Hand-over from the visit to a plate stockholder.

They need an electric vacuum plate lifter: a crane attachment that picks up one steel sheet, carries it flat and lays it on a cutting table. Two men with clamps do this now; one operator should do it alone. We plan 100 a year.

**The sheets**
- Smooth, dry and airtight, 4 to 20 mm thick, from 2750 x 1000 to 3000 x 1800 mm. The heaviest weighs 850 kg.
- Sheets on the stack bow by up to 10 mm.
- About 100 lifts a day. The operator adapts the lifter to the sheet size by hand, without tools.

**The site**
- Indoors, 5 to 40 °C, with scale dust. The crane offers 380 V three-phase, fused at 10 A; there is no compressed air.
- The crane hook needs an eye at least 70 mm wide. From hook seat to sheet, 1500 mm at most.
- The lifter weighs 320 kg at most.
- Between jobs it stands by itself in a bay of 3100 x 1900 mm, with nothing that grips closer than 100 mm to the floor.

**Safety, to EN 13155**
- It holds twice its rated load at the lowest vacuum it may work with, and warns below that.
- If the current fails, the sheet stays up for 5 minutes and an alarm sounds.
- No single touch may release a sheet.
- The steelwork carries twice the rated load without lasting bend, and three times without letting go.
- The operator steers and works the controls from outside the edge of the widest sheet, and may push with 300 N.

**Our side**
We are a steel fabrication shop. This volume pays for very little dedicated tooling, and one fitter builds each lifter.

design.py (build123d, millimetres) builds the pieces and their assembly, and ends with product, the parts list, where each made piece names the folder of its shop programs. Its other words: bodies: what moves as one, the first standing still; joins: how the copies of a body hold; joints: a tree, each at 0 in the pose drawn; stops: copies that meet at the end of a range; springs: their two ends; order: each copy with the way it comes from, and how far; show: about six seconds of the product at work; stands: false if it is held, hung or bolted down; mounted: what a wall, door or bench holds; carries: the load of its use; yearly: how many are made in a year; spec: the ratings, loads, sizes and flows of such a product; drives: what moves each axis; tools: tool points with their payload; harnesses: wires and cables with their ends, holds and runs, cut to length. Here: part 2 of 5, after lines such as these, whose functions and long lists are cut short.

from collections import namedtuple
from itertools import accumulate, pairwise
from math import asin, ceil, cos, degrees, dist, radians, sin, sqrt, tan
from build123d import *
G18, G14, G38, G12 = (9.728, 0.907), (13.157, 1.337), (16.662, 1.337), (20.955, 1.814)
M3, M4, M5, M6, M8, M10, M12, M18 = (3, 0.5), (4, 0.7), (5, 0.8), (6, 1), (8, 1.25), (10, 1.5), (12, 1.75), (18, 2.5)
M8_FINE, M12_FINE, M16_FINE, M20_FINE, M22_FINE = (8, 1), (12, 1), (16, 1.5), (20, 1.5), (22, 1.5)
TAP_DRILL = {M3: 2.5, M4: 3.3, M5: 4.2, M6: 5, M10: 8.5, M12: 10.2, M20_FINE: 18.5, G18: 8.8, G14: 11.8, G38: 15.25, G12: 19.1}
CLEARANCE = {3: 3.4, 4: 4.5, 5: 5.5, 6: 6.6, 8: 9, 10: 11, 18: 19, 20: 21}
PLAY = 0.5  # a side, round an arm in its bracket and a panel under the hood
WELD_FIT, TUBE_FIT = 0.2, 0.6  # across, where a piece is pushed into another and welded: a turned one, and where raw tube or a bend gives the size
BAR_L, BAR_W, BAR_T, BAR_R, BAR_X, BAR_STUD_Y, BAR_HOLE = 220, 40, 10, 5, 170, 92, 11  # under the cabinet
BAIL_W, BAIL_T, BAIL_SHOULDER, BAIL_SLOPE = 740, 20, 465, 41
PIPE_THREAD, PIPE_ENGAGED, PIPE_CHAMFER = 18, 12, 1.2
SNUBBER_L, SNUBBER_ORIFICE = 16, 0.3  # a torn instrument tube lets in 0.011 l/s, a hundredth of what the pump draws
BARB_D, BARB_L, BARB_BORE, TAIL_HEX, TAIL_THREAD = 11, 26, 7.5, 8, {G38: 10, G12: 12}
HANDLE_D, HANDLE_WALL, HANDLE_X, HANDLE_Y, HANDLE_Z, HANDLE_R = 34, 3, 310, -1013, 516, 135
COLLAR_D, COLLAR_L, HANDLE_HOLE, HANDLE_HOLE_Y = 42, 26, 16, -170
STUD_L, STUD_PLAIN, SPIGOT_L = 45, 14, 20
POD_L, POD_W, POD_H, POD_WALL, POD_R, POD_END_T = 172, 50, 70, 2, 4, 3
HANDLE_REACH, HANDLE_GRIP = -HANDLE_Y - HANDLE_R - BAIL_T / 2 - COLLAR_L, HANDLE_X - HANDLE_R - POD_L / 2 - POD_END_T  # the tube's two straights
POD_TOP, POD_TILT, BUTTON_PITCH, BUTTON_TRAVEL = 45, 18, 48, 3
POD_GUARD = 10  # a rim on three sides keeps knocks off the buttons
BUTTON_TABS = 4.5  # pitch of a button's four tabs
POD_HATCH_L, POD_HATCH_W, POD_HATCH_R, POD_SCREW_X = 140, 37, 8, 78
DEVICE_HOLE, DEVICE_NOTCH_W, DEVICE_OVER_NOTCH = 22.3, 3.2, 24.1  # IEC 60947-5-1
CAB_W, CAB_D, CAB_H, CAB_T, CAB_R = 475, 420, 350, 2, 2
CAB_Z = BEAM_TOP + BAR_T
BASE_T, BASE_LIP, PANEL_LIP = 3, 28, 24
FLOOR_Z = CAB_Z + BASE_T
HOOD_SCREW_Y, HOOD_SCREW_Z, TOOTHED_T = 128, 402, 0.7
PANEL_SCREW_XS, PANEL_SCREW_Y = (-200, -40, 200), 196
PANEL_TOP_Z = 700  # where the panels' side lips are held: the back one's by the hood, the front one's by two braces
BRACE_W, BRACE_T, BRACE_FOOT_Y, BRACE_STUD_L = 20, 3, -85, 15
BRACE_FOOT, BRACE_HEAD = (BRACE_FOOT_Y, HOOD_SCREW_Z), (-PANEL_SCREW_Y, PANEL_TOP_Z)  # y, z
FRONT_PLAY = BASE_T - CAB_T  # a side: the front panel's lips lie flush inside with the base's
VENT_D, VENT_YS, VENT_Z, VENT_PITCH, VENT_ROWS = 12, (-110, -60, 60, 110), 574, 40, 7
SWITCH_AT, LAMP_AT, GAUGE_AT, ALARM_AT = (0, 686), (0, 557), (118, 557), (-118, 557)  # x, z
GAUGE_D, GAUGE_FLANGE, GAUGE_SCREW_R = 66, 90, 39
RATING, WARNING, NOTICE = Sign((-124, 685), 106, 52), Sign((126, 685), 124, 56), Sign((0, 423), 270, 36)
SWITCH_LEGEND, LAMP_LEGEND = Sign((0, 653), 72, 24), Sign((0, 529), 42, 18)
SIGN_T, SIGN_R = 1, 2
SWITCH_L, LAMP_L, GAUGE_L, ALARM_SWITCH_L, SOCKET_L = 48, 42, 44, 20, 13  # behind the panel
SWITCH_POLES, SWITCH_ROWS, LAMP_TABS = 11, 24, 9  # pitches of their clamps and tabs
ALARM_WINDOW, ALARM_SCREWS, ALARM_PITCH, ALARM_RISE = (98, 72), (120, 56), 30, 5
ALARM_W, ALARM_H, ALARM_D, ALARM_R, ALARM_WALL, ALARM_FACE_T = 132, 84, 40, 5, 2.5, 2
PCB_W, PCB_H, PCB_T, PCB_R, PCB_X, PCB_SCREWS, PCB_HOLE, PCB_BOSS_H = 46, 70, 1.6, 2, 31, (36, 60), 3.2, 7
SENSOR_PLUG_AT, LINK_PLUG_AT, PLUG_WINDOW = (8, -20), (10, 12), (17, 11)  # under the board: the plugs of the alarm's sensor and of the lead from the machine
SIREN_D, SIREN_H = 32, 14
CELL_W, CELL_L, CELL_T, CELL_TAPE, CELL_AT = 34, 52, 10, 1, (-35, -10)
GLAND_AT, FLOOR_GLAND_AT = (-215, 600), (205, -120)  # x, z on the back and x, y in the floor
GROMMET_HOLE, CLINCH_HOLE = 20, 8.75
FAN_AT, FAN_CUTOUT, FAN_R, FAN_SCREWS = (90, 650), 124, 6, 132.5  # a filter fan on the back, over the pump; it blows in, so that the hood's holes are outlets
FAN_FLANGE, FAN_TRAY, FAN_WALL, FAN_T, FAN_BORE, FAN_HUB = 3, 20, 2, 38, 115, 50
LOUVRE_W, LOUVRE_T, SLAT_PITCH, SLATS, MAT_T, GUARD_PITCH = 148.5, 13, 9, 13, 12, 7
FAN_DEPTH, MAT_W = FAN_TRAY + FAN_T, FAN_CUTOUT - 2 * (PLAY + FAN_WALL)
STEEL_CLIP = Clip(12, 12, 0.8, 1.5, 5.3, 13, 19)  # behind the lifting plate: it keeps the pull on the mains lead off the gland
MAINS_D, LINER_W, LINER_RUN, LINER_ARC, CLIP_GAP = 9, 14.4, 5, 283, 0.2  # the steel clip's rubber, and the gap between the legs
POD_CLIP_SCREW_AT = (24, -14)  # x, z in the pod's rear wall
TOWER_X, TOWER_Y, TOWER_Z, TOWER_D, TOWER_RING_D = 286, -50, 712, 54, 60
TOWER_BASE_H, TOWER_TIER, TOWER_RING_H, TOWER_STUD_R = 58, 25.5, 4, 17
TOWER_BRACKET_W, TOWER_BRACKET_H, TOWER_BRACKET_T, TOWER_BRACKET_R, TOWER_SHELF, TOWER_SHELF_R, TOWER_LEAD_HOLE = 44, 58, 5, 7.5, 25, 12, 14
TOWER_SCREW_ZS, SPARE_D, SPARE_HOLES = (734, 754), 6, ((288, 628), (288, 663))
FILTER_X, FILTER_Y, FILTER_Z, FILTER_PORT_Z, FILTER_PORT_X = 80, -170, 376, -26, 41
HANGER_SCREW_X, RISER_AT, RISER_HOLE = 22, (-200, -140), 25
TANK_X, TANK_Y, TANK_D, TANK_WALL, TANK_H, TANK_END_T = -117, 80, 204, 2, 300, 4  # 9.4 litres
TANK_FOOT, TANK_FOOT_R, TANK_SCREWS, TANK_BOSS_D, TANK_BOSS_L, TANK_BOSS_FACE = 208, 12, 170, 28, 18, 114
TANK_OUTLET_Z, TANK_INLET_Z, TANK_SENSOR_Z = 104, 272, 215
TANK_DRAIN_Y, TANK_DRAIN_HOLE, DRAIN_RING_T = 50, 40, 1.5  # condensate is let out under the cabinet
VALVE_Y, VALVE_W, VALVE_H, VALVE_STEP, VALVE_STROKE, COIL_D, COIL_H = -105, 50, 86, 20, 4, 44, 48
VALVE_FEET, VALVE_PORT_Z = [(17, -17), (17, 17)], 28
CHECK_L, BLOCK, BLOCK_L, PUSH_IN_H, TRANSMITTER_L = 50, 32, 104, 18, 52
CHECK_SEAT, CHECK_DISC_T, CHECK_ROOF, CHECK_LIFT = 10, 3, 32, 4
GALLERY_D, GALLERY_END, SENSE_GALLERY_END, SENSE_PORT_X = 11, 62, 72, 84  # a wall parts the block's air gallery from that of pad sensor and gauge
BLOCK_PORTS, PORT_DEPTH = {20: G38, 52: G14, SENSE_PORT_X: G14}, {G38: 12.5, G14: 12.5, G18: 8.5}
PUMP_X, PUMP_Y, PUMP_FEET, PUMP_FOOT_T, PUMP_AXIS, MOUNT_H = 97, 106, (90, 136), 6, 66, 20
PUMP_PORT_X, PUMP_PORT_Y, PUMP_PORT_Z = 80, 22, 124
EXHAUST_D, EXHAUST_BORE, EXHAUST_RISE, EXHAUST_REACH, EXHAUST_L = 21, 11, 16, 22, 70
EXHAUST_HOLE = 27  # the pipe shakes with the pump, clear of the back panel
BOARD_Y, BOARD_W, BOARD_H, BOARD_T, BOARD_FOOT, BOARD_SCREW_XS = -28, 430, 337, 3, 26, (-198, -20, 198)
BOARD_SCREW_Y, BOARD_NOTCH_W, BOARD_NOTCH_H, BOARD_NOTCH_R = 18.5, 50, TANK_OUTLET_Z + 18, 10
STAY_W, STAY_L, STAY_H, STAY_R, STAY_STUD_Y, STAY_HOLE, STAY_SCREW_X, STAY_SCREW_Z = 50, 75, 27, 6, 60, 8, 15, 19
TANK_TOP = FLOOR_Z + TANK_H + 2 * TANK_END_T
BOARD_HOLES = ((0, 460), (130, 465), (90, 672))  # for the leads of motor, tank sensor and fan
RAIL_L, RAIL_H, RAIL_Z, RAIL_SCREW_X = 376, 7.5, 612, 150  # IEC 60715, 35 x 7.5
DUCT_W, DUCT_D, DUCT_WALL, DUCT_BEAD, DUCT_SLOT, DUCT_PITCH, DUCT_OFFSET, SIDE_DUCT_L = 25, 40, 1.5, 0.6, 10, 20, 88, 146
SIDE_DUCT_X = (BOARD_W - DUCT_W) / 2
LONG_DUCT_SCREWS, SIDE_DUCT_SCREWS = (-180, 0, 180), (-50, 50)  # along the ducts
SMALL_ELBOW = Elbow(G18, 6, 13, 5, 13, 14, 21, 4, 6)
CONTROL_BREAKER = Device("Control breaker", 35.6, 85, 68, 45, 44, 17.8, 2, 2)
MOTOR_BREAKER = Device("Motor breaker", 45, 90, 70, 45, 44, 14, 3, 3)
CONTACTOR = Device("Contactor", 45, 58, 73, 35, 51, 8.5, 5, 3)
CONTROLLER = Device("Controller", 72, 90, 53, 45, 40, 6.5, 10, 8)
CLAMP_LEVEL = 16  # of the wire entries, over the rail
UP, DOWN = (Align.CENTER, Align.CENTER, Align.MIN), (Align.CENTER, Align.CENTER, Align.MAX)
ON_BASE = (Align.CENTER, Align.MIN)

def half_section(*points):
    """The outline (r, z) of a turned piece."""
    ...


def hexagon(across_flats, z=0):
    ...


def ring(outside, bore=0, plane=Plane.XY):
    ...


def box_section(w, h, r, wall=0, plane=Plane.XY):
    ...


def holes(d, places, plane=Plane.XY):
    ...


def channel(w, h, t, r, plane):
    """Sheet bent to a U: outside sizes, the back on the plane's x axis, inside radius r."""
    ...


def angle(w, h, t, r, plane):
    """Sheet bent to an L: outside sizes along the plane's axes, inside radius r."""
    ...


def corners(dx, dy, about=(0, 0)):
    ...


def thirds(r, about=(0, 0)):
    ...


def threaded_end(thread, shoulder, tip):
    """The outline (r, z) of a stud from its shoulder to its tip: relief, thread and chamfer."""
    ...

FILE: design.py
# ---------------------------------------------------------------- Handle

def handle_tube(side):
    """From the collar forward and round to the pod."""
    bore, centre = HANDLE_D - 2 * HANDLE_WALL, Vector(side * (HANDLE_X - HANDLE_R), HANDLE_Y + HANDLE_R)
    before = ring(HANDLE_D, bore, Plane((side * HANDLE_X, centre.Y, 0), x_dir=(0, 0, 1), z_dir=(0, 1, 0)))
    after = ring(HANDLE_D, bore, Plane((centre.X, HANDLE_Y, 0), x_dir=(0, 0, 1), z_dir=(-side, 0, 0)))
    with BuildPart() as tube:
        extrude(before, HANDLE_REACH)
        revolve(before, Axis(centre, (0, 0, -side)), 90)
        extrude(after, HANDLE_GRIP)
    return tube.part


def make_left_handle_tube():
    return handle_tube(-1)


def make_right_handle_tube():
    with BuildPart() as tube:
        add(handle_tube(1))
        extrude(holes(HANDLE_HOLE, [(HANDLE_X, HANDLE_HOLE_Y)]), -HANDLE_D, mode=Mode.SUBTRACT)  # the buttons' cable leaves here
    return tube.part


def make_handle_grommet():
    """As it sits in the tube's wall; the tube's axis is y."""
    lip = 1.5
    with BuildPart() as grommet:
        extrude(ring(HANDLE_D + 2 * lip, HANDLE_D - 2 * (HANDLE_WALL + lip), Plane.XZ), HANDLE_HOLE, both=True)
        extrude(ring(HANDLE_HOLE + 2 * lip, HANDLE_HOLE - 4), -HANDLE_D, mode=Mode.INTERSECT)
        with Locations((-HANDLE_X, -HANDLE_HOLE_Y)):
            add(make_right_handle_tube(), mode=Mode.SUBTRACT)
    return grommet.part


def make_handle_stud():
    """z = 0 seats on the lifting plate: the M18 stud behind, the collar and a spigot for the tube in front."""
    stud, collar, spigot, top = M18[0] / 2, COLLAR_D / 2, HANDLE_D / 2 - HANDLE_WALL - 0.15, COLLAR_L + SPIGOT_L
    with BuildPart() as piece:
        revolve(half_section((0, top), (spigot - 1, top), (spigot, top - 1), (spigot, COLLAR_L), (collar - 1.5, COLLAR_L), (collar, COLLAR_L - 1.5), (collar, 0),
                             (stud, 0), (stud, -STUD_PLAIN), *threaded_end(M18, -STUD_PLAIN, -STUD_L), (0, -STUD_L)), Axis.Z)
    return piece.part


def make_pod():
    """About the handle's axis x; the buttons face +z."""
    with BuildPart() as pod:
        extrude(box_section(POD_W, POD_H, POD_R, POD_WALL, Plane.YZ.shift_origin((0, 0, POD_TOP - POD_H / 2))), POD_L / 2, both=True)
        extrude(holes(DEVICE_HOLE, [(k * BUTTON_PITCH, 0) for k in (-1, 0, 1)]), POD_H, mode=Mode.SUBTRACT)
        extrude(box_section(POD_HATCH_L, POD_HATCH_W, POD_HATCH_R), -POD_H, mode=Mode.SUBTRACT)
        extrude(holes(M4[0], [(-POD_SCREW_X, 0), (POD_SCREW_X, 0)]), -POD_H, mode=Mode.SUBTRACT)
        extrude(holes(CLEARANCE[4], [POD_CLIP_SCREW_AT], Plane.XZ), -POD_W, mode=Mode.SUBTRACT)
    return pod.part


def make_pod_end():
    """Its rim is bevelled toward the operator."""
    with BuildPart() as end:
        with BuildSketch() as outline:
            with Locations((0, POD_TOP - POD_H)):
                Rectangle(POD_W, POD_H + POD_GUARD, align=ON_BASE)
            chamfer(outline.vertices().group_by(Axis.Y)[-1].sort_by(Axis.X)[0], POD_GUARD)
            fillet(outline.vertices(), POD_R)
        extrude(amount=POD_END_T)
        Hole(HANDLE_D / 2 - HANDLE_WALL - 1)
    return end.part


def make_pod_guard():
    with BuildPart() as guard:
        Box(POD_L, POD_END_T, POD_GUARD)
    return guard.part


def make_pod_lid():
    with BuildPart() as lid:
        extrude(box_section(POD_L - 2 * POD_WALL, POD_W - 2 * POD_R, POD_R), POD_WALL)
        extrude(holes(CLEARANCE[4], [(-POD_SCREW_X, 0), (POD_SCREW_X, 0)]), POD_WALL, mode=Mode.SUBTRACT)
    return lid.part


def make_button_body():
    """22 mm push button: bezel above the panel at z = 0, barrel, switch block and four tabs below: two of the make contact, two of the break contact."""
    barrel = M22_FINE[0] / 2
    with BuildPart() as body:
        revolve(half_section((0, -30), (10, -30), (10, -16), (barrel, -16), (barrel, 0), (16, 0), (16, 5), (14, 9), (12.1, 9), (12.1, 1), (0, 1)), Axis.Z)
        with Locations((0, 0, -30)), GridLocations(BUTTON_TABS, 0, 4, 1):
            Box(0.5, 2.8, 7, align=DOWN)
    return body.part


def make_button():
    with BuildPart() as button:
        extrude(ring(24, 0, Plane.XY.offset(1 + BUTTON_TRAVEL)), 6.5)
        fillet(button.edges().sort_by(Axis.Z)[-1], 1)
    return button.part


# ---------------------------------------------------------------- Cabinet

BASE_STUDS = corners(2 * BAR_X, 2 * BAR_STUD_Y)
PANEL_SCREWS = [(s * x, -s * PANEL_SCREW_Y) for s in (1, -1) for x in PANEL_SCREW_XS]
TANK_FEET = corners(TANK_SCREWS, TANK_SCREWS, (TANK_X, TANK_Y))
PUMP_MOUNTS = corners(*PUMP_FEET, (PUMP_X, PUMP_Y))
BOARD_SCREWS = [(x, BOARD_Y + BOARD_T - BOARD_SCREW_Y) for x in BOARD_SCREW_XS]
DUCT_SCREWS = [(x, RAIL_Z + s * DUCT_OFFSET) for s in (-1, 1) for x in LONG_DUCT_SCREWS] + [(s * SIDE_DUCT_X, RAIL_Z + z) for s in (-1, 1) for z in SIDE_DUCT_SCREWS]
RAIL_SCREWS = [(k * RAIL_SCREW_X, RAIL_Z) for k in (-1, 0, 1)]
STAY_SCREWS = [(TANK_X + s * STAY_SCREW_X, TANK_TOP + STAY_SCREW_Z) for s in (-1, 1)]
VALVE_SCREWS = [(TANK_X + x, VALVE_Y + y) for x, y in VALVE_FEET]
FILTER_SCREWS = [(FILTER_X + s * HANGER_SCREW_X, FILTER_Y) for s in (-1, 1)]
HOOD_HOLES = [(-HOOD_SCREW_Y, HOOD_SCREW_Z), (HOOD_SCREW_Y, HOOD_SCREW_Z), (PANEL_SCREW_Y, PANEL_TOP_Z)]  # y, z
GROMMET_AT = (TANK_X + VALVE_W / 2 + SENSE_PORT_X, VALVE_Y)
EXHAUST_AT = (PUMP_X + PUMP_PORT_X, FLOOR_Z + MOUNT_H + PUMP_PORT_Z + EXHAUST_RISE)  # x, z


def make_cabinet_base():
    width = CAB_W - 2 * CAB_T
    with BuildPart() as base:
        extrude(channel(width, BASE_LIP, BASE_T, BASE_T, Plane.XZ), CAB_D / 2 - PANEL_LIP - 2, both=True)
        Box(width - 6 * BASE_T, CAB_D, BASE_T, align=UP)
        extrude(holes(CLEARANCE[6], PANEL_SCREWS + PUMP_MOUNTS + VALVE_SCREWS), BASE_T, mode=Mode.SUBTRACT)
        extrude(holes(CLINCH_HOLE, TANK_FEET + BOARD_SCREWS + FILTER_SCREWS), BASE_T, mode=Mode.SUBTRACT)
        extrude(holes(RISER_HOLE, [RISER_AT]), BASE_T, mode=Mode.SUBTRACT)
        extrude(holes(GROMMET_HOLE, [GROMMET_AT]), BASE_T, mode=Mode.SUBTRACT)
        extrude(holes(M20_FINE[0] + 0.2, [FLOOR_GLAND_AT]), BASE_T, mode=Mode.SUBTRACT)
        extrude(holes(TANK_DRAIN_HOLE, [(TANK_X, TANK_Y + TANK_DRAIN_Y)]), BASE_T, mode=Mode.SUBTRACT)
        extrude(holes(CLINCH_HOLE, [(s * HOOD_SCREW_Y, HOOD_SCREW_Z - CAB_Z) for s in (-1, 1)], Plane.YZ), CAB_W, both=True, mode=Mode.SUBTRACT)
        extrude(holes(M5[0], [(BRACE_FOOT_Y, HOOD_SCREW_Z - CAB_Z)], Plane.YZ), CAB_W, both=True, mode=Mode.SUBTRACT)  # clinch studs
    return base.part


def make_cabinet_hood():
    with BuildPart() as hood:
        extrude(channel(CAB_W, CAB_H, CAB_T, CAB_R, Plane((0, 0, CAB_H), x_dir=(1, 0, 0), z_dir=(0, 1, 0))), CAB_D / 2, both=True)
        with BuildSketch(Plane.YZ):
            with Locations(*[(y, VENT_Z - CAB_Z) for y in VENT_YS]):
                with GridLocations(0, VENT_PITCH, 1, VENT_ROWS):
                    Circle(VENT_D / 2)
            with Locations(*[(y, z - CAB_Z) for y, z in HOOD_HOLES]):
                Circle(CLEARANCE[6] / 2)
        extrude(amount=CAB_W, both=True, mode=Mode.SUBTRACT)
    return hood.part


PANEL_FACE = Plane.XZ.shift_origin((0, 0, -FLOOR_Z))  # places on a panel are the machine's x and z


def cabinet_panel(play, side_hole):
    """A tray that stands on the floor at z = 0, its face on y = 0 and its four lips toward +y."""
    width, height, corner = CAB_W - 2 * CAB_T - 2 * play, CAB_H - BASE_T - CAB_T - PLAY, CAB_T + CAB_R + 0.5
    with BuildPart() as panel:
        extrude(channel(width, PANEL_LIP, CAB_T, CAB_R, Plane.XY.offset(height / 2)), height / 2 - corner, both=True)
        extrude(channel(height, PANEL_LIP, CAB_T, CAB_R, Plane.ZY.shift_origin((0, 0, height / 2))), width / 2 - corner, both=True)
        extrude(holes(CLINCH_HOLE, [(x, CAB_D / 2 - PANEL_SCREW_Y) for x in PANEL_SCREW_XS]), CAB_T, mode=Mode.SUBTRACT)  # M6 clinch nuts
        extrude(holes(side_hole, [(CAB_D / 2 - PANEL_SCREW_Y, PANEL_TOP_Z - FLOOR_Z)], Plane.YZ), CAB_W, both=True, mode=Mode.SUBTRACT)
    return panel.part


def make_front_panel():
    with BuildPart() as panel:
        add(cabinet_panel(FRONT_PLAY, M5[0]))
        with BuildSketch(PANEL_FACE):
            with Locations(SWITCH_AT, LAMP_AT):
                Circle(DEVICE_HOLE / 2)
                Rectangle(DEVICE_NOTCH_W, DEVICE_OVER_NOTCH - DEVICE_HOLE / 2, align=ON_BASE)
            with Locations(GAUGE_AT):
                Circle(GAUGE_D / 2 + 0.5)
            with Locations(ALARM_AT):
                RectangleRounded(*ALARM_WINDOW, 2)
            with Locations(*corners(*ALARM_SCREWS, ALARM_AT), *thirds(GAUGE_SCREW_R, GAUGE_AT)):
                Circle(CLEARANCE[4] / 2)
        extrude(amount=-CAB_T, mode=Mode.SUBTRACT)
    return panel.part


def sign_plate(sign):
    with BuildPart() as plate:
        extrude(box_section(sign.w, sign.h, SIGN_R), SIGN_T)
    return plate.part


def make_rating_plate():
    return sign_plate(RATING)


def make_warning_plate():
    return sign_plate(WARNING)


def make_notice_plate():
    return sign_plate(NOTICE)


def make_switch_legend_plate():
    return sign_plate(SWITCH_LEGEND)


def make_lamp_legend_plate():
    return sign_plate(LAMP_LEGEND)


def make_back_panel():
    """Holes for the mains gland and the pump's exhaust, and the filter fan's cut-out."""
    gland, exhaust, fan = ((-x, z) for x, z in (GLAND_AT, EXHAUST_AT, FAN_AT))
    with BuildPart() as panel:
        add(cabinet_panel(PLAY, CLINCH_HOLE))
        for d, places in ((M16_FINE[0] + 0.2, [gland]), (EXHAUST_HOLE, [exhaust]), (CLEARANCE[4], corners(FAN_SCREWS, FAN_SCREWS, fan))):
            extrude(holes(d, places, PANEL_FACE), -CAB_T, mode=Mode.SUBTRACT)
        with BuildSketch(PANEL_FACE):
            with Locations(fan):
                RectangleRounded(FAN_CUTOUT, FAN_CUTOUT, FAN_R)
        extrude(amount=-CAB_T, mode=Mode.SUBTRACT)
    return panel.part


def make_panel_brace():
    """Runs from the base's lip up to the front panel's, and takes a push on the main switch."""
    ends = (0, 0), (round(dist(BRACE_FOOT, BRACE_HEAD)), 0)
    with BuildPart() as brace:
        with BuildSketch():
            SlotCenterPoint((ends[1][0] / 2, 0), ends[1], BRACE_W)
        extrude(amount=BRACE_T)
        extrude(holes(CLEARANCE[5], ends), BRACE_T, mode=Mode.SUBTRACT)
    return brace.part


def make_fan_frame():
    """Its flange lies on the panel at z = 0. The air comes in through the mat's tray; a finger guard stands on each side of the rotor."""
    tray = MAT_W + 2 * FAN_WALL
    with BuildPart() as frame:
        extrude(box_section(LOUVRE_W, LOUVRE_W, FAN_R), FAN_FLANGE)
        extrude(box_section(tray, tray, FAN_R), -FAN_TRAY)
        extrude(ring(FAN_BORE + 2 * FAN_WALL), -FAN_DEPTH)
        extrude(box_section(tray, tray, FAN_R, plane=Plane.XY.offset(-FAN_DEPTH)), FAN_FLANGE)
        extrude(box_section(MAT_W, MAT_W, FAN_R - FAN_WALL, plane=Plane.XY.offset(FAN_FLANGE)), -MAT_T, mode=Mode.SUBTRACT)
        Hole(FAN_BORE / 2)
        extrude(holes(CLEARANCE[4], corners(FAN_SCREWS, FAN_SCREWS)), FAN_FLANGE, mode=Mode.SUBTRACT)
        with Locations((0, 0, -MAT_T), (0, 0, -FAN_DEPTH)), GridLocations(GUARD_PITCH, 0, FAN_BORE // GUARD_PITCH, 1):
            Box(FAN_WALL, MAT_W, FAN_FLANGE, align=UP)
        extrude(ring(FAN_HUB, 0, Plane.XY.offset(-FAN_DEPTH)), FAN_FLANGE)
        extrude(ring(8, 0, Plane.XY.offset(-FAN_DEPTH)), FAN_T - 8)  # bearing tube
    return frame.part


def make_fan_rotor():
    """z = 0 is the frame's inner end."""
    low, high = FAN_FLANGE + 0.2, FAN_T - 0.5
    with BuildPart() as rotor:
        extrude(ring(FAN_HUB, 0, Plane.XY.offset(low)), high - low)
        fillet(rotor.edges().sort_by(Axis.Z)[-1], 1.5)
        for k in range(7):
            with BuildSketch(Plane(Rot(0, 0, k * 360 / 7) * Pos(FAN_HUB / 3, 0, (low + high) / 2) * Plane.YZ.location)):
                Rectangle(32, 1.5, rotation=45)
            extrude(amount=FAN_BORE / 2 - 2.5 - FAN_HUB / 3)
        extrude(ring(8.1), FAN_T - 7.9, mode=Mode.SUBTRACT)
    return rotor.part


def make_fan_mat():
    with BuildPart() as mat:
        extrude(box_section(MAT_W, MAT_W, FAN_R - FAN_WALL), -MAT_T)
    return mat.part


def make_fan_louvre():
    """Clips on the frame's flange at z = 0 and keeps the mat in; its slats fall outward, toward +y."""
    with BuildPart() as louvre:
        extrude(box_section(LOUVRE_W, LOUVRE_W, FAN_R), LOUVRE_T)
        fillet(louvre.edges().group_by(Axis.Z)[-1], FAN_WALL)
        Box(FAN_BORE, SLATS * SLAT_PITCH, LOUVRE_T, align=UP, mode=Mode.SUBTRACT)
        extrude(holes(10, corners(FAN_SCREWS, FAN_SCREWS)), LOUVRE_T - 2 * FAN_WALL, mode=Mode.SUBTRACT)  # over the screws' heads
        with BuildSketch(Plane.YZ):
            with GridLocations(SLAT_PITCH, 0, SLATS, 1):
                Polygon((-4, 0), (FAN_WALL - 4, 0), (4, LOUVRE_T), (4 - FAN_WALL, LOUVRE_T), align=None)
        extrude(amount=FAN_BORE / 2, both=True)
    return louvre.part


def make_mounting_plate():
    """Its face is y = 0; the foot points forward. The tank's outlet passes the notch."""
    with BuildPart() as plate:
        extrude(angle(BOARD_FOOT, BOARD_H, BOARD_T, BOARD_T, Plane((0, BOARD_T, 0), x_dir=(0, -1, 0), z_dir=(-1, 0, 0))), BOARD_W / 2, both=True)
        extrude(box_section(BOARD_NOTCH_W, 2 * BOARD_NOTCH_H, BOARD_NOTCH_R, plane=Plane.XZ.shift_origin((TANK_X, 0, 0))), BOARD_FOOT, both=True, mode=Mode.SUBTRACT)
        extrude(holes(GROMMET_HOLE, BOARD_HOLES, PANEL_FACE), -BOARD_T, mode=Mode.SUBTRACT)
        extrude(holes(M5[0], RAIL_SCREWS + STAY_SCREWS, PANEL_FACE), -BOARD_T, mode=Mode.SUBTRACT)
        extrude(holes(M4[0], DUCT_SCREWS, PANEL_FACE), -BOARD_T, mode=Mode.SUBTRACT)
        extrude(holes(CLEARANCE[6], [(x, y - BOARD_Y) for x, y in BOARD_SCREWS]), BOARD_T, mode=Mode.SUBTRACT)
    return plate.part


def make_plate_stay():
    """Braces the top of the mounting plate on the tank's lid, against the jolts of landing."""
    with BuildPart() as stay:
        extrude(angle(STAY_L, STAY_H, BOARD_T, BOARD_T, Plane.YZ), STAY_W / 2, both=True)
        fillet(stay.edges().filter_by(Axis.Z).group_by(Axis.Y)[-1] + stay.edges().filter_by(Axis.Y).group_by(Axis.Z)[-1], STAY_R)
        extrude(holes(STAY_HOLE, [(0, STAY_STUD_Y)]), BOARD_T, mode=Mode.SUBTRACT)  # clears the stud's flange
        extrude(holes(CLEARANCE[5], [(s * STAY_SCREW_X, STAY_SCREW_Z) for s in (-1, 1)], Plane.XZ), -BOARD_T, mode=Mode.SUBTRACT)
    return stay.part


def make_din_rail():
    with BuildPart() as rail:
        with BuildSketch(Plane.YZ):
            Polygon((0, 0), (13.5, 0), (13.5, 6.5), (17.5, 6.5), (17.5, 7.5), (12.5, 7.5), (12.5, 1), (0, 1), align=None)
            mirror(about=Plane.YZ)
        extrude(amount=RAIL_L / 2, both=True)
        extrude(holes(CLEARANCE[5], [(s * RAIL_SCREW_X, 0) for s in (-1, 0, 1)]), 1, mode=Mode.SUBTRACT)
    return rail.part


def make_rail_device(kind):
    """z = 0 is the rail's face. Each clamp has an entry for the wire above or below, and its screw in the shoulder."""
    with BuildPart() as device:
        Box(kind.w, kind.h, kind.shoulder, align=UP)
        Box(kind.w, kind.nose, kind.depth, align=UP)
        Box(kind.w, kind.h, 5.5, align=DOWN)
        Box(kind.w, 32, 5.5, align=DOWN, mode=Mode.SUBTRACT)
        Box(kind.w, 35.2, 1.2, align=DOWN, mode=Mode.SUBTRACT)
        for side, count in ((1, kind.upper), (-1, kind.lower)):
            xs, d = [(k - (count - 1) / 2) * kind.pitch for k in range(count)], 6 if kind.pitch > 8 else min(3.6, kind.pitch - 0.7)
            if xs:
                extrude(holes(d, [(x, CLAMP_LEVEL) for x in xs], Plane.XZ.offset(-side * kind.h / 2)), side * 8, mode=Mode.SUBTRACT)
                extrude(holes(d, [(x, side * (kind.h / 2 - 4)) for x in xs], Plane.XY.offset(kind.shoulder)), -6, mode=Mode.SUBTRACT)
        front = Plane.XY.offset(kind.depth)
        if kind in (CONTROL_BREAKER, MOTOR_BREAKER):  # toggle
            extrude(box_section(kind.w - 8, 6, 2, plane=front.shift_origin((0, 6, kind.depth))), 8)
        if kind in (CONTACTOR, CONTROLLER):  # armature window, display
            extrude(box_section(kind.w / 2, kind.nose / 2, 1, plane=front), -1, mode=Mode.SUBTRACT)
    return device.part


def make_duct(length, screws):
    """Slotted wiring duct along x, its back on z = 0; a bead on each wall takes the cover."""
    out, inside = DUCT_W / 2, DUCT_W / 2 - DUCT_WALL
    with BuildPart() as duct:
        with BuildSketch(Plane.YZ):
            Polygon((0, 0), (out, 0), (out, DUCT_D - 2), (out + DUCT_BEAD, DUCT_D - 2), (out, DUCT_D), (inside, DUCT_D), (inside, DUCT_WALL), (0, DUCT_WALL), align=None)
            mirror(about=Plane.YZ)
        extrude(amount=length / 2, both=True)
        with Locations((0, 0, 6)), GridLocations(DUCT_PITCH, 0, length // DUCT_PITCH - 1, 1):
            Box(DUCT_SLOT, 2 * DUCT_W, DUCT_D, align=UP, mode=Mode.SUBTRACT)
        extrude(holes(CLEARANCE[4], [(x, 0) for x in screws]), DUCT_WALL, mode=Mode.SUBTRACT)
    return duct.part


def make_long_duct():
    """The fingers are broken out where the side ducts meet it."""
    with BuildPart() as duct:
        add(make_duct(BOARD_W, LONG_DUCT_SCREWS))
        with Locations(*[(s * SIDE_DUCT_X, DUCT_W / 2, DUCT_WALL) for s in (-1, 1)]):
            Box(DUCT_W, DUCT_W, DUCT_D, align=UP, mode=Mode.SUBTRACT)
    return duct.part


def make_duct_cover(length):
    wall, bead = DUCT_W / 2, DUCT_W / 2 + DUCT_BEAD
    with BuildPart() as cover:
        with BuildSketch(Plane.YZ.shift_origin((0, 0, DUCT_D))):
            Polygon((0, 0), (bead, 0), (bead, -2), (wall, -2), (bead, -5), (bead + 1.2, -5), (bead + 1.2, 1.2), (0, 1.2), align=None)
            mirror(about=Plane.YZ)
        extrude(amount=length / 2, both=True)
    return cover.part


def device_key():
    """Stands in the notch of a 22 mm hole, so that the device can't turn."""
    with BuildSketch() as key:
        with Locations((0, DEVICE_OVER_NOTCH - DEVICE_HOLE / 2 - 0.15)):
            Rectangle(DEVICE_NOTCH_W - 0.2, 1.6, align=(Align.CENTER, Align.MAX))
    return key.sketch


def make_switch_bezel():
    """Seats on the panel at z = 0 and screws into the switch through a 22 mm hole."""
    barrel = M22_FINE[0] / 2
    with BuildPart() as bezel:
        revolve(half_section((4.05, -12), (barrel, -12), (barrel, 0), (20, 0), (20, 2), (19, 3), (11, 3), (11, 15), (10, 16), (4.05, 16)), Axis.Z)
        add(make_nut(20, 32, 11))
    return bezel.part


def make_switch_body():
    """The cam switch's detent and contact stages, behind the panel."""
    panel = Plane.XY.offset(-CAB_T)
    with BuildPart() as body:
        extrude(box_section(43, 43, 5, plane=panel), -SWITCH_L)
        for seam in (16, 26, 36):
            extrude(box_section(44, 44, 5.5, 1.3, panel.offset(-seam)), -1, mode=Mode.SUBTRACT)
        with BuildSketch(panel.offset(-SWITCH_L)):  # wire entries
            with GridLocations(SWITCH_POLES, SWITCH_ROWS, 3, 2):
                Circle(3)
        extrude(amount=8, mode=Mode.SUBTRACT)
        extrude(device_key(), -CAB_T)
        extrude(ring(M22_FINE[0], 0, panel), -12, mode=Mode.SUBTRACT)
        extrude(ring(8.1, 0, panel), -20, mode=Mode.SUBTRACT)
    return body.part


def make_switch_knob():
    """A wing on a stem; upright is on."""
    with BuildPart() as knob:
        with BuildSketch(Plane.YZ) as wing:
            Polygon((-10, 22), (10, 22), (28, 28), (28, 42), (-28, 42), (-28, 28), align=None)
            fillet(wing.vertices(), 6)
        extrude(amount=5, both=True)
        fillet(knob.faces().filter_by(Plane.YZ).edges(), 2)
        revolve(half_section((0, -21.8), (4, -21.8), (4, 16.2), (8, 16.2), (8, 30), (4, 36), (0, 36)), Axis.Z)
    return knob.part


def make_lamp_body():
    with BuildPart() as body:
        revolve(half_section((0, -LAMP_L), (10, -LAMP_L), (10, -27), (M22_FINE[0] / 2, -27), (M22_FINE[0] / 2, 0), (15, 0), (15, 4), (12, 4), (12, 3), (13, 3), (13, 1.5), (0, 1.5)), Axis.Z)
        extrude(device_key(), -1.5)
        with Locations((0, 0, -LAMP_L)), GridLocations(LAMP_TABS, 0, 2, 1):
            Box(0.5, 2.8, 7, align=DOWN)
    return body.part


def make_lamp_lens():
    with BuildPart() as lens:
        revolve(half_section((0, 1.5), (13, 1.5), (13, 3), (12, 3), (12, 4), (13.5, 4), (13.5, 12), (0, 12)), Axis.Z)
        fillet(lens.edges().filter_by(GeomType.CIRCLE).sort_by(Axis.Z)[-1], 5)
    return lens.part


def make_gauge_case():
    """Size 63 with a front flange on z = 0 and a push-in port for 6 mm tube behind."""
    r, flange = GAUGE_D / 2, GAUGE_FLANGE / 2
    with BuildPart() as case:
        revolve(half_section((0, -28), (3, -28), (3, -GAUGE_L), (7, -GAUGE_L), (7, -26), (r, -26), (r, 0), (flange, 0), (flange, 2), (r + 1.5, 2), (r + 1, 7), (r - 3, 8), (r - 3, -2), (0, -2)), Axis.Z)
        for z, t in ((-2, 4), (5, 2)):  # seats of the dial and the window
            extrude(ring(GAUGE_D - 4, 0, Plane.XY.offset(z)), t, mode=Mode.SUBTRACT)
        extrude(holes(CLEARANCE[4], thirds(GAUGE_SCREW_R)), 2, mode=Mode.SUBTRACT)
    return case.part


def make_gauge_dial():
    with BuildPart() as dial:
        extrude(ring(GAUGE_D - 4, 2.1, Plane.XY.offset(-2)), 4)
        with BuildSketch(Plane.XY.offset(2)):
            with PolarLocations(26, 11, -45, 270, endpoint=True):
                Rectangle(5, 0.8)
        extrude(amount=-0.3, mode=Mode.SUBTRACT)
    return dial.part


def make_gauge_hand():
    with BuildPart() as hand:
        extrude(ring(2, 0, Plane.XY.offset(-1.9)), 6.8)
        with BuildSketch(Plane.XY.offset(3)):
            Polygon((-1.5, -8), (1.5, -8), (0.3, 26), (-0.3, 26), align=None)
            Circle(3)
        extrude(amount=0.6)
    return hand.part


def make_gauge_window():
    with BuildPart() as window:
        extrude(ring(GAUGE_D - 4, 0, Plane.XY.offset(5)), 2)
    return window.part


def make_alarm_face():
    """Holes for the charging socket, the lit switch and the siren's sound."""
    with BuildPart() as face:
        extrude(box_section(ALARM_W, ALARM_H, ALARM_R), ALARM_FACE_T)
        extrude(holes(CLEARANCE[4], corners(*ALARM_SCREWS)), ALARM_FACE_T, mode=Mode.SUBTRACT)
        extrude(holes(M8_FINE[0] + 0.2, [(s * ALARM_PITCH, ALARM_RISE) for s in (-1, 1)]), ALARM_FACE_T, mode=Mode.SUBTRACT)
        Hole(M12_FINE[0] / 2 + 0.1)
    return face.part


def make_alarm_case():
    """A stock box, open at z = 0, with four M4 inserts and four M3 for the board; the sensor's cable and the machine's lead are plugged in at the back."""
    back, posts = Plane.XY.offset(-ALARM_D), corners(*PCB_SCREWS, (PCB_X, 0))
    with BuildPart() as case:
        extrude(box_section(ALARM_W, ALARM_H, ALARM_R, ALARM_WALL), -ALARM_D)
        extrude(box_section(ALARM_W, ALARM_H, ALARM_R, plane=back), ALARM_WALL)
        extrude(holes(10, corners(*ALARM_SCREWS)), -ALARM_D)
        extrude(holes(M4[0], corners(*ALARM_SCREWS)), -10, mode=Mode.SUBTRACT)
        extrude(holes(7, posts, back), ALARM_WALL + PCB_BOSS_H)
        extrude(holes(M3[0], posts, back.offset(ALARM_WALL)), PCB_BOSS_H, mode=Mode.SUBTRACT)
        with BuildSketch(back):
            with Locations((PCB_X, 0)), Locations(SENSOR_PLUG_AT, LINK_PLUG_AT):
                RectangleRounded(*PLUG_WINDOW, 2)
        extrude(amount=ALARM_WALL, mode=Mode.SUBTRACT)
    return case.part

def make_alarm_board():
    with BuildPart() as board:
        extrude(box_section(PCB_W, PCB_H, PCB_R), PCB_T)
        extrude(holes(PCB_HOLE, corners(*PCB_SCREWS)), PCB_T, mode=Mode.SUBTRACT)
    return board.part


def make_alarm_siren():
    """Its mouth is sealed to the face at z = 0, so that all its sound goes out."""
    with BuildPart() as siren:
        Cylinder(SIREN_D / 2, SIREN_H, align=DOWN)
        fillet(siren.edges().sort_by(Axis.Z)[0], 1)
        Cylinder(4, 5, align=DOWN, mode=Mode.SUBTRACT)
    return siren.part


def make_alarm_cell():
    with BuildPart() as cell:
        Box(CELL_W, CELL_L, CELL_T, align=UP)
        fillet(cell.edges().filter_by(Axis.Y), 2)
    return cell.part


def make_foam_tape():
    with BuildPart() as tape:
        Box(25, 40, CELL_TAPE, align=DOWN)
    return tape.part


def make_alarm_switch():
    with BuildPart() as switch:
        revolve(half_section((0, -ALARM_SWITCH_L), (5, -ALARM_SWITCH_L), (5, -12), (M12_FINE[0] / 2, -12), (M12_FINE[0] / 2, 0), (7, 0), (7, 1.5), (5, 1.5), (4.5, 3.5), (0, 3.5)), Axis.Z)
    return switch.part


def make_charging_socket():
    with BuildPart() as socket:
        revolve(half_section((0, -SOCKET_L), (3.25, -SOCKET_L), (3.25, -8), (4, -8), (4, 0), (5, 0), (5, 2), (2.85, 2), (2.85, -7), (1, -7), (1, 0), (0, 0)), Axis.Z)
    return socket.part


def make_cable_gland(thread, across_flats, bore):
    r = thread[0] / 2
    with BuildPart() as gland:
        revolve(half_section((0, -8), (r, -8), (r, 14), (r + 1, 14), (r + 1, 18), (r - 1.5, 23), (0, 23)), Axis.Z)
        extrude(hexagon(across_flats), 5.5)
        extrude(hexagon(across_flats, 6.5), 8)
        Hole(bore / 2)
    return gland.part


def make_grommet(hole):
    r, lip = hole / 2, 2.5
    with BuildPart() as grommet:
        revolve(half_section((r - lip, -3), (r - 0.5, -3), (r + 0.8, 0), (r, 0), (r, BASE_T), (r + lip, BASE_T), (r + lip, BASE_T + 2), (r - lip, BASE_T + 2)), Axis.Z)
    return grommet.part


def make_p_clip_band(clip):
    r, b = (clip.loop + clip.t) / 2, clip.bend + clip.t / 2  # to the middle of the band: the loop, the upper leg's bend
    zl, zu = r + clip.t / 2, 1.5 * clip.t + CLIP_GAP
    fall = asin((zl - zu - b) / (r + b))
    xb = (r + b) * cos(fall)
    deg = degrees(fall)
    with BuildPart() as band:
        with BuildLine(Plane.XZ) as path:
            Line((clip.end, clip.t / 2), (0, clip.t / 2))
            CenterArc((0, zl), r, -90, -270 - deg)
            CenterArc((xb, zu + b), b, 180 - deg, 90 + deg)
            Line((xb, zu), (clip.end, zu))
        with BuildSketch(Plane(origin=(clip.end, 0, clip.t / 2), x_dir=(0, 1, 0), z_dir=(-1, 0, 0))):
            Rectangle(clip.w, clip.t)
        sweep(path=path.line)
        with Locations((clip.screw, 0)):
            Cylinder(clip.hole / 2, 10, mode=Mode.SUBTRACT)
        fillet(band.edges().filter_by(Axis.Z).group_by(Axis.X)[-1], 0.4 * clip.w)  # the legs' rounded ends
    return band.part


def make_p_clip_liner():
    w, t, rubber = STEEL_CLIP.w, STEEL_CLIP.t, (STEEL_CLIP.loop - MAINS_D) / 2
    with BuildPart() as liner:
        with BuildSketch(Plane.YZ) as channel:  # a channel that grips the band's edges
            with Locations((0, (t + rubber - 0.8) / 2)):
                Rectangle(LINER_W, t + rubber + 0.8)
            with Locations((0, t / 2)):
                Rectangle(w + 0.1, t + 0.1, mode=Mode.SUBTRACT)
            with Locations((0, -0.5)):
                Rectangle(w - 4, 1.2, mode=Mode.SUBTRACT)
        extrude(amount=LINER_RUN)
        revolve(channel.sketch, axis=Axis((0, 0, STEEL_CLIP.loop / 2 + t), (0, 1, 0)), revolution_arc=LINER_ARC)
        split(bisect_by=Plane.XY)  # the screw presses the lips flat on the face below
    return liner.part


def make_tie_mount():
    with BuildPart() as mount:
        extrude(box_section(28, 28, 3), 2)
        Box(10, 12, 6, align=UP)
        with Locations((0, 0, 2)):
            Box(10, 6, 2.2, align=UP, mode=Mode.SUBTRACT)
    return mount.part


# ---------------------------------------------------------------- Signal tower

def make_tower_bracket():
    """About the tower's axis; z = 0 is the top of the shelf."""
    back, t = -BAIL_T / 2 - TOWER_Y, TOWER_BRACKET_T
    with BuildPart() as bracket:
        extrude(angle(back + TOWER_SHELF, TOWER_BRACKET_H, t, TOWER_BRACKET_R, Plane((0, back, -t), x_dir=(0, -1, 0), z_dir=(-1, 0, 0))), TOWER_BRACKET_W / 2, both=True)
        fillet(bracket.edges().filter_by(Axis.Z).group_by(Axis.Y)[0], TOWER_SHELF_R)
        extrude(holes(CLEARANCE[4], thirds(-TOWER_STUD_R)), -t, mode=Mode.SUBTRACT)
        extrude(ring(TOWER_LEAD_HOLE), -t, mode=Mode.SUBTRACT)
        extrude(holes(CLEARANCE[5], [(0, z - TOWER_Z) for z in TOWER_SCREW_ZS], Plane.XZ), -back, mode=Mode.SUBTRACT)
    return bracket.part


def make_tower_base():
    with BuildPart() as base:
        Cylinder(TOWER_D / 2, TOWER_BASE_H, align=UP)
        extrude(holes(M4[0], thirds(-TOWER_STUD_R)), -10)
    return base.part


def make_tower_tier():
    with BuildPart() as tier:
        extrude(ring(TOWER_D, TOWER_D - 6), TOWER_TIER - TOWER_RING_H)
    return tier.part


def make_tower_ring():
    with BuildPart() as divider:
        Cylinder(TOWER_RING_D / 2, TOWER_RING_H, align=UP)
        chamfer(divider.edges().filter_by(GeomType.CIRCLE), 1)
    return divider.part


def make_tower_cap():
    with BuildPart() as cap:
        Cylinder(TOWER_D / 2 + 1, 4, align=UP)
        fillet(cap.edges().sort_by(Axis.Z)[-1], 3)
    return cap.part


# ---------------------------------------------------------------- Vacuum unit

def make_tank_shell():
    """z = 0 is the cabinet's floor. The outlet faces -y, inlet and sensor +x."""
    with BuildPart() as shell:
        extrude(ring(TANK_D, TANK_D - 2 * TANK_WALL, Plane.XY.offset(TANK_END_T)), TANK_H)
        extrude(holes(TANK_BOSS_D + WELD_FIT, [(0, TANK_OUTLET_Z)], Plane.XZ), TANK_D, mode=Mode.SUBTRACT)
        extrude(holes(TANK_BOSS_D + WELD_FIT, [(0, TANK_INLET_Z), (0, TANK_SENSOR_Z)], Plane.YZ), TANK_D, mode=Mode.SUBTRACT)
    return shell.part


def make_tank_foot():
    with BuildPart() as foot:
        extrude(box_section(TANK_FOOT, TANK_FOOT, TANK_FOOT_R), TANK_END_T)
        extrude(holes(CLEARANCE[6], corners(TANK_SCREWS, TANK_SCREWS)), TANK_END_T, mode=Mode.SUBTRACT)
        extrude(holes(TANK_BOSS_D + WELD_FIT, [(0, TANK_DRAIN_Y)]), TANK_END_T, mode=Mode.SUBTRACT)
    return foot.part


def make_tank_lid():
    with BuildPart() as lid:
        Cylinder(TANK_D / 2, TANK_END_T, align=UP)
    return lid.part


def tank_boss(thread):
    """z = 0 is the port's face."""
    with BuildPart() as boss:
        extrude(ring(TANK_BOSS_D, thread[0]), -TANK_BOSS_L)
        chamfer(boss.edges().filter_by(GeomType.CIRCLE).group_by(SortBy.RADIUS)[-1], 0.5)
    return boss.part


def make_tank_boss():
    return tank_boss(G12)


def make_sensor_boss():
    return tank_boss(G14)


def make_drain_plug():
    """DIN 908; z = 0 is the underside of its collar."""
    r = G12[0] / 2
    with BuildPart() as plug:
        revolve(half_section((0, -14), (r - 1.2, -14), (r, -12.8), (r, 0), (13, 0), (13, 3.5), (12.5, 4), (0, 4)), Axis.Z)
        extrude(hexagon(10, 4), -7.5, mode=Mode.SUBTRACT)
    return plug.part


def make_sealing_ring():
    """DIN 7603."""
    with BuildPart() as seal:
        extrude(ring(26, 21.2), DRAIN_RING_T)
    return seal.part


def make_check_valve():
    """G1/2 male below z = 0, G3/8 female at the top; between them the seat, the chamber and a spider that guides the disc."""
    with BuildPart() as valve:
        add(make_nut(3.1, 27, CHECK_L))
        extrude(ring(G12[0]), -PIPE_ENGAGED)
        extrude(ring(10), PIPE_ENGAGED, both=True, mode=Mode.SUBTRACT)
        extrude(ring(22, 0, Plane.XY.offset(CHECK_SEAT)), CHECK_ROOF - CHECK_SEAT, mode=Mode.SUBTRACT)
        extrude(holes(5, thirds(5.5), Plane.XY.offset(CHECK_ROOF)), CHECK_L, mode=Mode.SUBTRACT)
        extrude(ring(G38[0], 0, Plane.XY.offset(CHECK_L)), -13, mode=Mode.SUBTRACT)
    return valve.part


def make_check_valve_disc():
    """Lifts toward the pump, and holds the tank's vacuum when that stops."""
    seat = Plane.XY.offset(CHECK_SEAT)
    with BuildPart() as disc:
        extrude(ring(13, 0, seat), CHECK_DISC_T)
        extrude(ring(4.4, 0, seat), CHECK_ROOF - CHECK_LIFT - CHECK_SEAT)
        extrude(ring(3, 0, seat), CHECK_ROOF + CHECK_LIFT - CHECK_SEAT)
    return disc.part


def make_vacuum_sensor(plug):
    r = plug[0] / 2
    with BuildPart() as sensor:
        revolve(half_section((0, -2), (2, -2), (2, -12), (G14[0] / 2, -12), (G14[0] / 2, 0), (10.5, 0), (10.5, 40), (r, 40), (r, TRANSMITTER_L), (0, TRANSMITTER_L)), Axis.Z)
        extrude(hexagon(22), 9)
    return sensor.part


VALVE_MIDDLE = VALVE_PORT_Z + VALVE_STEP
VALVE_SPRING_SEAT, ARMATURE_Z = VALVE_MIDDLE + 33, VALVE_MIDDLE + 51
VALVE_PORTS = (  # tank, pads, vent
    Plane((0, VALVE_W / 2, VALVE_PORT_Z), z_dir=(0, 1, 0)),
    Plane((VALVE_W / 2, 0, VALVE_MIDDLE), z_dir=(1, 0, 0)),
    Plane((0, -VALVE_W / 2, VALVE_MIDDLE + VALVE_STEP), z_dir=(0, -1, 0)),
)


def make_solenoid_valve_case():
    """The pads' chamber has the tank's seat below it and the vent's above."""
    with BuildPart() as case:
        extrude(box_section(VALVE_W, VALVE_W, 4), VALVE_H)
        extrude(ring(COIL_D, 0, Plane.XY.offset(VALVE_H)), COIL_H)
        with Locations((0, -COIL_D / 2 - 10, VALVE_H + COIL_H / 2)):  # terminal box
            Box(28, 30, 28)
        extrude(holes(M6[0], VALVE_FEET), 10, mode=Mode.SUBTRACT)
        z = VALVE_MIDDLE
        revolve(half_section((0, z - 26), (5, z - 26), (5, z - 7), (10, z - 7), (10, z + 7), (5, z + 7), (5, z + 26), (2.05, z + 26),
                             (2.05, VALVE_SPRING_SEAT), (4.7, VALVE_SPRING_SEAT), (4.7, z + 46), (7.05, z + 46), (7.05, z + 80), (0, z + 80)), Axis.Z, mode=Mode.SUBTRACT)
        for port in VALVE_PORTS:
            extrude(ring(G12[0], 0, port), -PIPE_ENGAGED - 1, mode=Mode.SUBTRACT)
            extrude(ring(9, 0, port), -VALVE_W / 2, mode=Mode.SUBTRACT)
    return case.part


def make_solenoid_valve_poppet():
    """The spring under its armature holds it on the vent's seat; once it is pulled down on the tank's, a magnet keeps it there until the grip pulse."""
    z = VALVE_MIDDLE
    with BuildPart() as poppet:
        revolve(half_section((0, z - 7 + VALVE_STROKE), (6.5, z - 7 + VALVE_STROKE), (6.5, z + 7), (2, z + 7), (2, ARMATURE_Z), (7, ARMATURE_Z), (7, z + 79), (0, z + 79)), Axis.Z)
    return poppet.part


def make_silencer(thread, across_flats):
    with BuildPart() as silencer:
        Cylinder(thread[0] / 2, TAIL_THREAD[thread], align=DOWN)
        Cone(across_flats / 2 - 1, across_flats / 2 - 4, 30, align=UP)
        extrude(hexagon(across_flats), 6)
        extrude(ring(10, 0, Plane.XY.offset(27)), -27 - TAIL_THREAD[thread], mode=Mode.SUBTRACT)
    return silencer.part


def make_connector_block():
    """Screws into the valve at x = 0 and leads its air up to the riser hose and the alarm's sensor, on the filter's clean side.
    A second gallery, fed from below by the manifold's tube, serves the pad sensor on top and the gauge at the end."""
    with BuildPart() as block:
        with BuildSketch():
            Polygon((0, 0), *[(x, r) for r, x in threaded_end(G12, 0, -PIPE_ENGAGED)], (-PIPE_ENGAGED, 0), align=None)
        revolve(axis=Axis.X)
        Box(BLOCK_L, BLOCK, BLOCK, align=(Align.MIN, Align.CENTER, Align.CENTER))
        extrude(ring(GALLERY_D, 0, Plane.YZ.offset(GALLERY_END)), -BLOCK_L, mode=Mode.SUBTRACT)
        extrude(ring(TAP_DRILL[G18], 0, Plane.YZ.offset(SENSE_GALLERY_END)), BLOCK_L, mode=Mode.SUBTRACT)
        extrude(ring(G18[0], 0, Plane.YZ.offset(BLOCK_L)), -PORT_DEPTH[G18], mode=Mode.SUBTRACT)
        for x, thread in BLOCK_PORTS.items():
            extrude(holes(thread[0], [(x, 0)], Plane.XY.offset(BLOCK / 2)), -PORT_DEPTH[thread], mode=Mode.SUBTRACT)
            extrude(holes(TAP_DRILL[thread], [(x, 0)], Plane.XY.offset(1)), BLOCK, mode=Mode.SUBTRACT)
        extrude(holes(G18[0], [(SENSE_PORT_X, 0)], Plane.XY.offset(-BLOCK / 2)), PORT_DEPTH[G18], mode=Mode.SUBTRACT)
        extrude(holes(TAP_DRILL[G18], [(SENSE_PORT_X, 0)], Plane.XY.offset(-1)), -BLOCK, mode=Mode.SUBTRACT)
    return block.part


def make_push_in_fitting():
    bore, tube = SMALL_ELBOW.bore / 2, SMALL_ELBOW.tube / 2
    with BuildPart() as fitting:
        revolve(half_section((bore, -6), (G18[0] / 2, -6), (G18[0] / 2, 0), (6, 0), (6, PUSH_IN_H), (tube, PUSH_IN_H), (tube, 3), (bore, 3)), Axis.Z)
        add(make_nut(10, 13, 8))
    return fitting.part


def make_push_in_elbow(size):
    """Swivels on its stud; the tube leaves along +x. Its mouth is drawn with the tube's end in it"""
    outlet = Plane.YZ.shift_origin((0, 0, size.rise))
    with BuildPart() as elbow:
        add(make_nut(0, size.flats, size.hex))
        extrude(ring(size.thread[0]), -size.stud)
        extrude(ring(size.body - 2), size.rise)
        extrude(ring(size.body, 0, outlet.offset(size.reach)), -size.reach - size.body / 2)
        fillet(elbow.edges().filter_by(GeomType.CIRCLE).sort_by(Axis.X)[-1], 1)
        extrude(ring(size.tube, 0, Plane.XY.offset(-size.stud)), size.stud + size.rise + size.tube / 2, mode=Mode.SUBTRACT)
        extrude(ring(size.bore, 0, outlet.offset(size.reach)), -size.reach, mode=Mode.SUBTRACT)
    return elbow.part


def make_snubber():
    """G1/8, male below z = 0 and female above. The sintered disc in its stud, which keeps dirt off the orifice, is left out"""
    mouth = Plane.XY.offset(SNUBBER_L)
    with BuildPart() as snubber:
        add(make_nut(0, 14, SNUBBER_L))
        extrude(ring(G18[0], 6), -7)
        extrude(ring(G18[0], 0, mouth), -PORT_DEPTH[G18], mode=Mode.SUBTRACT)
        extrude(ring(4, 0, mouth), 2 - SNUBBER_L, mode=Mode.SUBTRACT)
        Hole(SNUBBER_ORIFICE / 2)
    return snubber.part


def make_exhaust_elbow():
    """G3/8, male below z = 0 and female toward +y."""
    mouth = Plane.ZX.shift_origin((0, 0, EXHAUST_RISE)).offset(EXHAUST_REACH)
    with BuildPart() as elbow:
        extrude(ring(G38[0]), -TAIL_THREAD[G38])
        extrude(ring(EXHAUST_D - 2), EXHAUST_RISE)
        extrude(ring(EXHAUST_D, 0, mouth), -EXHAUST_REACH - EXHAUST_D / 2)
        extrude(ring(G38[0], 0, mouth), -TAIL_THREAD[G38] - 2, mode=Mode.SUBTRACT)
        extrude(ring(EXHAUST_BORE + 2, 0, mouth), -EXHAUST_REACH - EXHAUST_BORE / 2 - 1, mode=Mode.SUBTRACT)
        extrude(ring(EXHAUST_BORE), EXHAUST_RISE, both=True, mode=Mode.SUBTRACT)
    return elbow.part


def make_exhaust_pipe():
    """A G3/8 extension: it leads the pump's hot air and vane dust out through the back panel."""
    mouth = Plane.XY.offset(EXHAUST_L)
    with BuildPart() as pipe:
        extrude(ring(G38[0]), -TAIL_THREAD[G38])
        extrude(ring(EXHAUST_D), EXHAUST_L)
        extrude(hexagon(22, EXHAUST_L), -7)
        extrude(ring(G38[0], 0, mouth), -TAIL_THREAD[G38] - 2, mode=Mode.SUBTRACT)
        Hole(EXHAUST_BORE / 2)
    return pipe.part


def pump_section(x, drop=0):
    return Plane((x, 0, PUMP_AXIS - drop), x_dir=(0, 1, 0), z_dir=(1, 0, 0))


def make_pump_motor_case():
    """Fan cowl, finned motor and vane cylinder along x, on a foot at z = 0."""
    ports = [(PUMP_PORT_X, s * PUMP_PORT_Y) for s in (-1, 1)]
    with BuildPart() as case:
        extrude(box_section(PUMP_FEET[0] + 20, PUMP_FEET[1] + 20, 8), PUMP_FOOT_T)
        extrude(holes(CLEARANCE[6], corners(*PUMP_FEET)), PUMP_FOOT_T, mode=Mode.SUBTRACT)
        with BuildSketch(pump_section(-55)):
            Circle(50)
            with PolarLocations(52, 20):
                Rectangle(10, 3)
        extrude(amount=100)
        extrude(ring(114, 0, pump_section(-55)), -45)
        fillet(case.edges().sort_by(Axis.X)[0], 6)
        for d, x, length in ((108, 45, 10), (96, 55, 50), (108, 105, 12), (44, 117, 4)):  # end shield, cylinder, cover, bearing cap
            extrude(ring(d, 0, pump_section(x)), length)
        with BuildSketch(pump_section(117)):
            with PolarLocations(42, 6):
                RegularPolygon(5, 6, major_radius=False)
        extrude(amount=4)
        lid = Plane.XY.offset(PUMP_AXIS + 86)
        extrude(box_section(70, 64, 6), lid.origin.Z)  # pedestal below, terminal box above
        extrude(box_section(73, 67, 7.5, plane=lid), 6)
        fillet(case.edges().group_by(Axis.Z)[-1], 3)
        extrude(holes(7, corners(56, 50), lid), 8)
        with Locations((PUMP_PORT_X, 0, PUMP_PORT_Z)):
            Box(44, 76, 44, align=DOWN)
        for d, x, length, drop in ((108, -97, 38, 0), (12.1, -60, 121, 0), (56.6, -40.2, 70.4, 0), (58, 59.9, 40.2, 3.9)):  # fan, shaft, rotor, vanes
            extrude(ring(d, 0, pump_section(x, drop)), length, mode=Mode.SUBTRACT)
        with BuildSketch(pump_section(-100)):
            with PolarLocations(32, 12):
                Rectangle(30, 5)
        extrude(amount=3, mode=Mode.SUBTRACT)
        extrude(holes(G38[0], ports, Plane.XY.offset(PUMP_PORT_Z)), -13, mode=Mode.SUBTRACT)
        extrude(holes(10, ports, Plane.XY.offset(PUMP_PORT_Z)), PUMP_AXIS - PUMP_PORT_Z, mode=Mode.SUBTRACT)
    return case.part


def make_pump_motor_rotor():
    with BuildPart() as rotor:
        for d, x, length in ((12, -88, 150), (56, -40, 70), (50, 60, 40), (96, -66, 2)):  # shaft, cage, vane drum, fan disc
            extrude(ring(d, 0, pump_section(x)), length)
        with BuildSketch(pump_section(-66)):
            with PolarLocations(31, 7):
                Rectangle(32, 2)
        extrude(amount=-20)
        with BuildSketch(pump_section(60)):
            with PolarLocations(18, 5):
                Rectangle(18, 3)
        extrude(amount=40, mode=Mode.SUBTRACT)
    return rotor.part


def make_pump_mount():
    with BuildPart() as mount:
        Cylinder(10, MOUNT_H, align=UP)
        Cylinder(M6[0] / 2, 18, align=DOWN)
        extrude(ring(M6[0], 0, Plane.XY.offset(MOUNT_H)), -7, mode=Mode.SUBTRACT)
    return mount.part
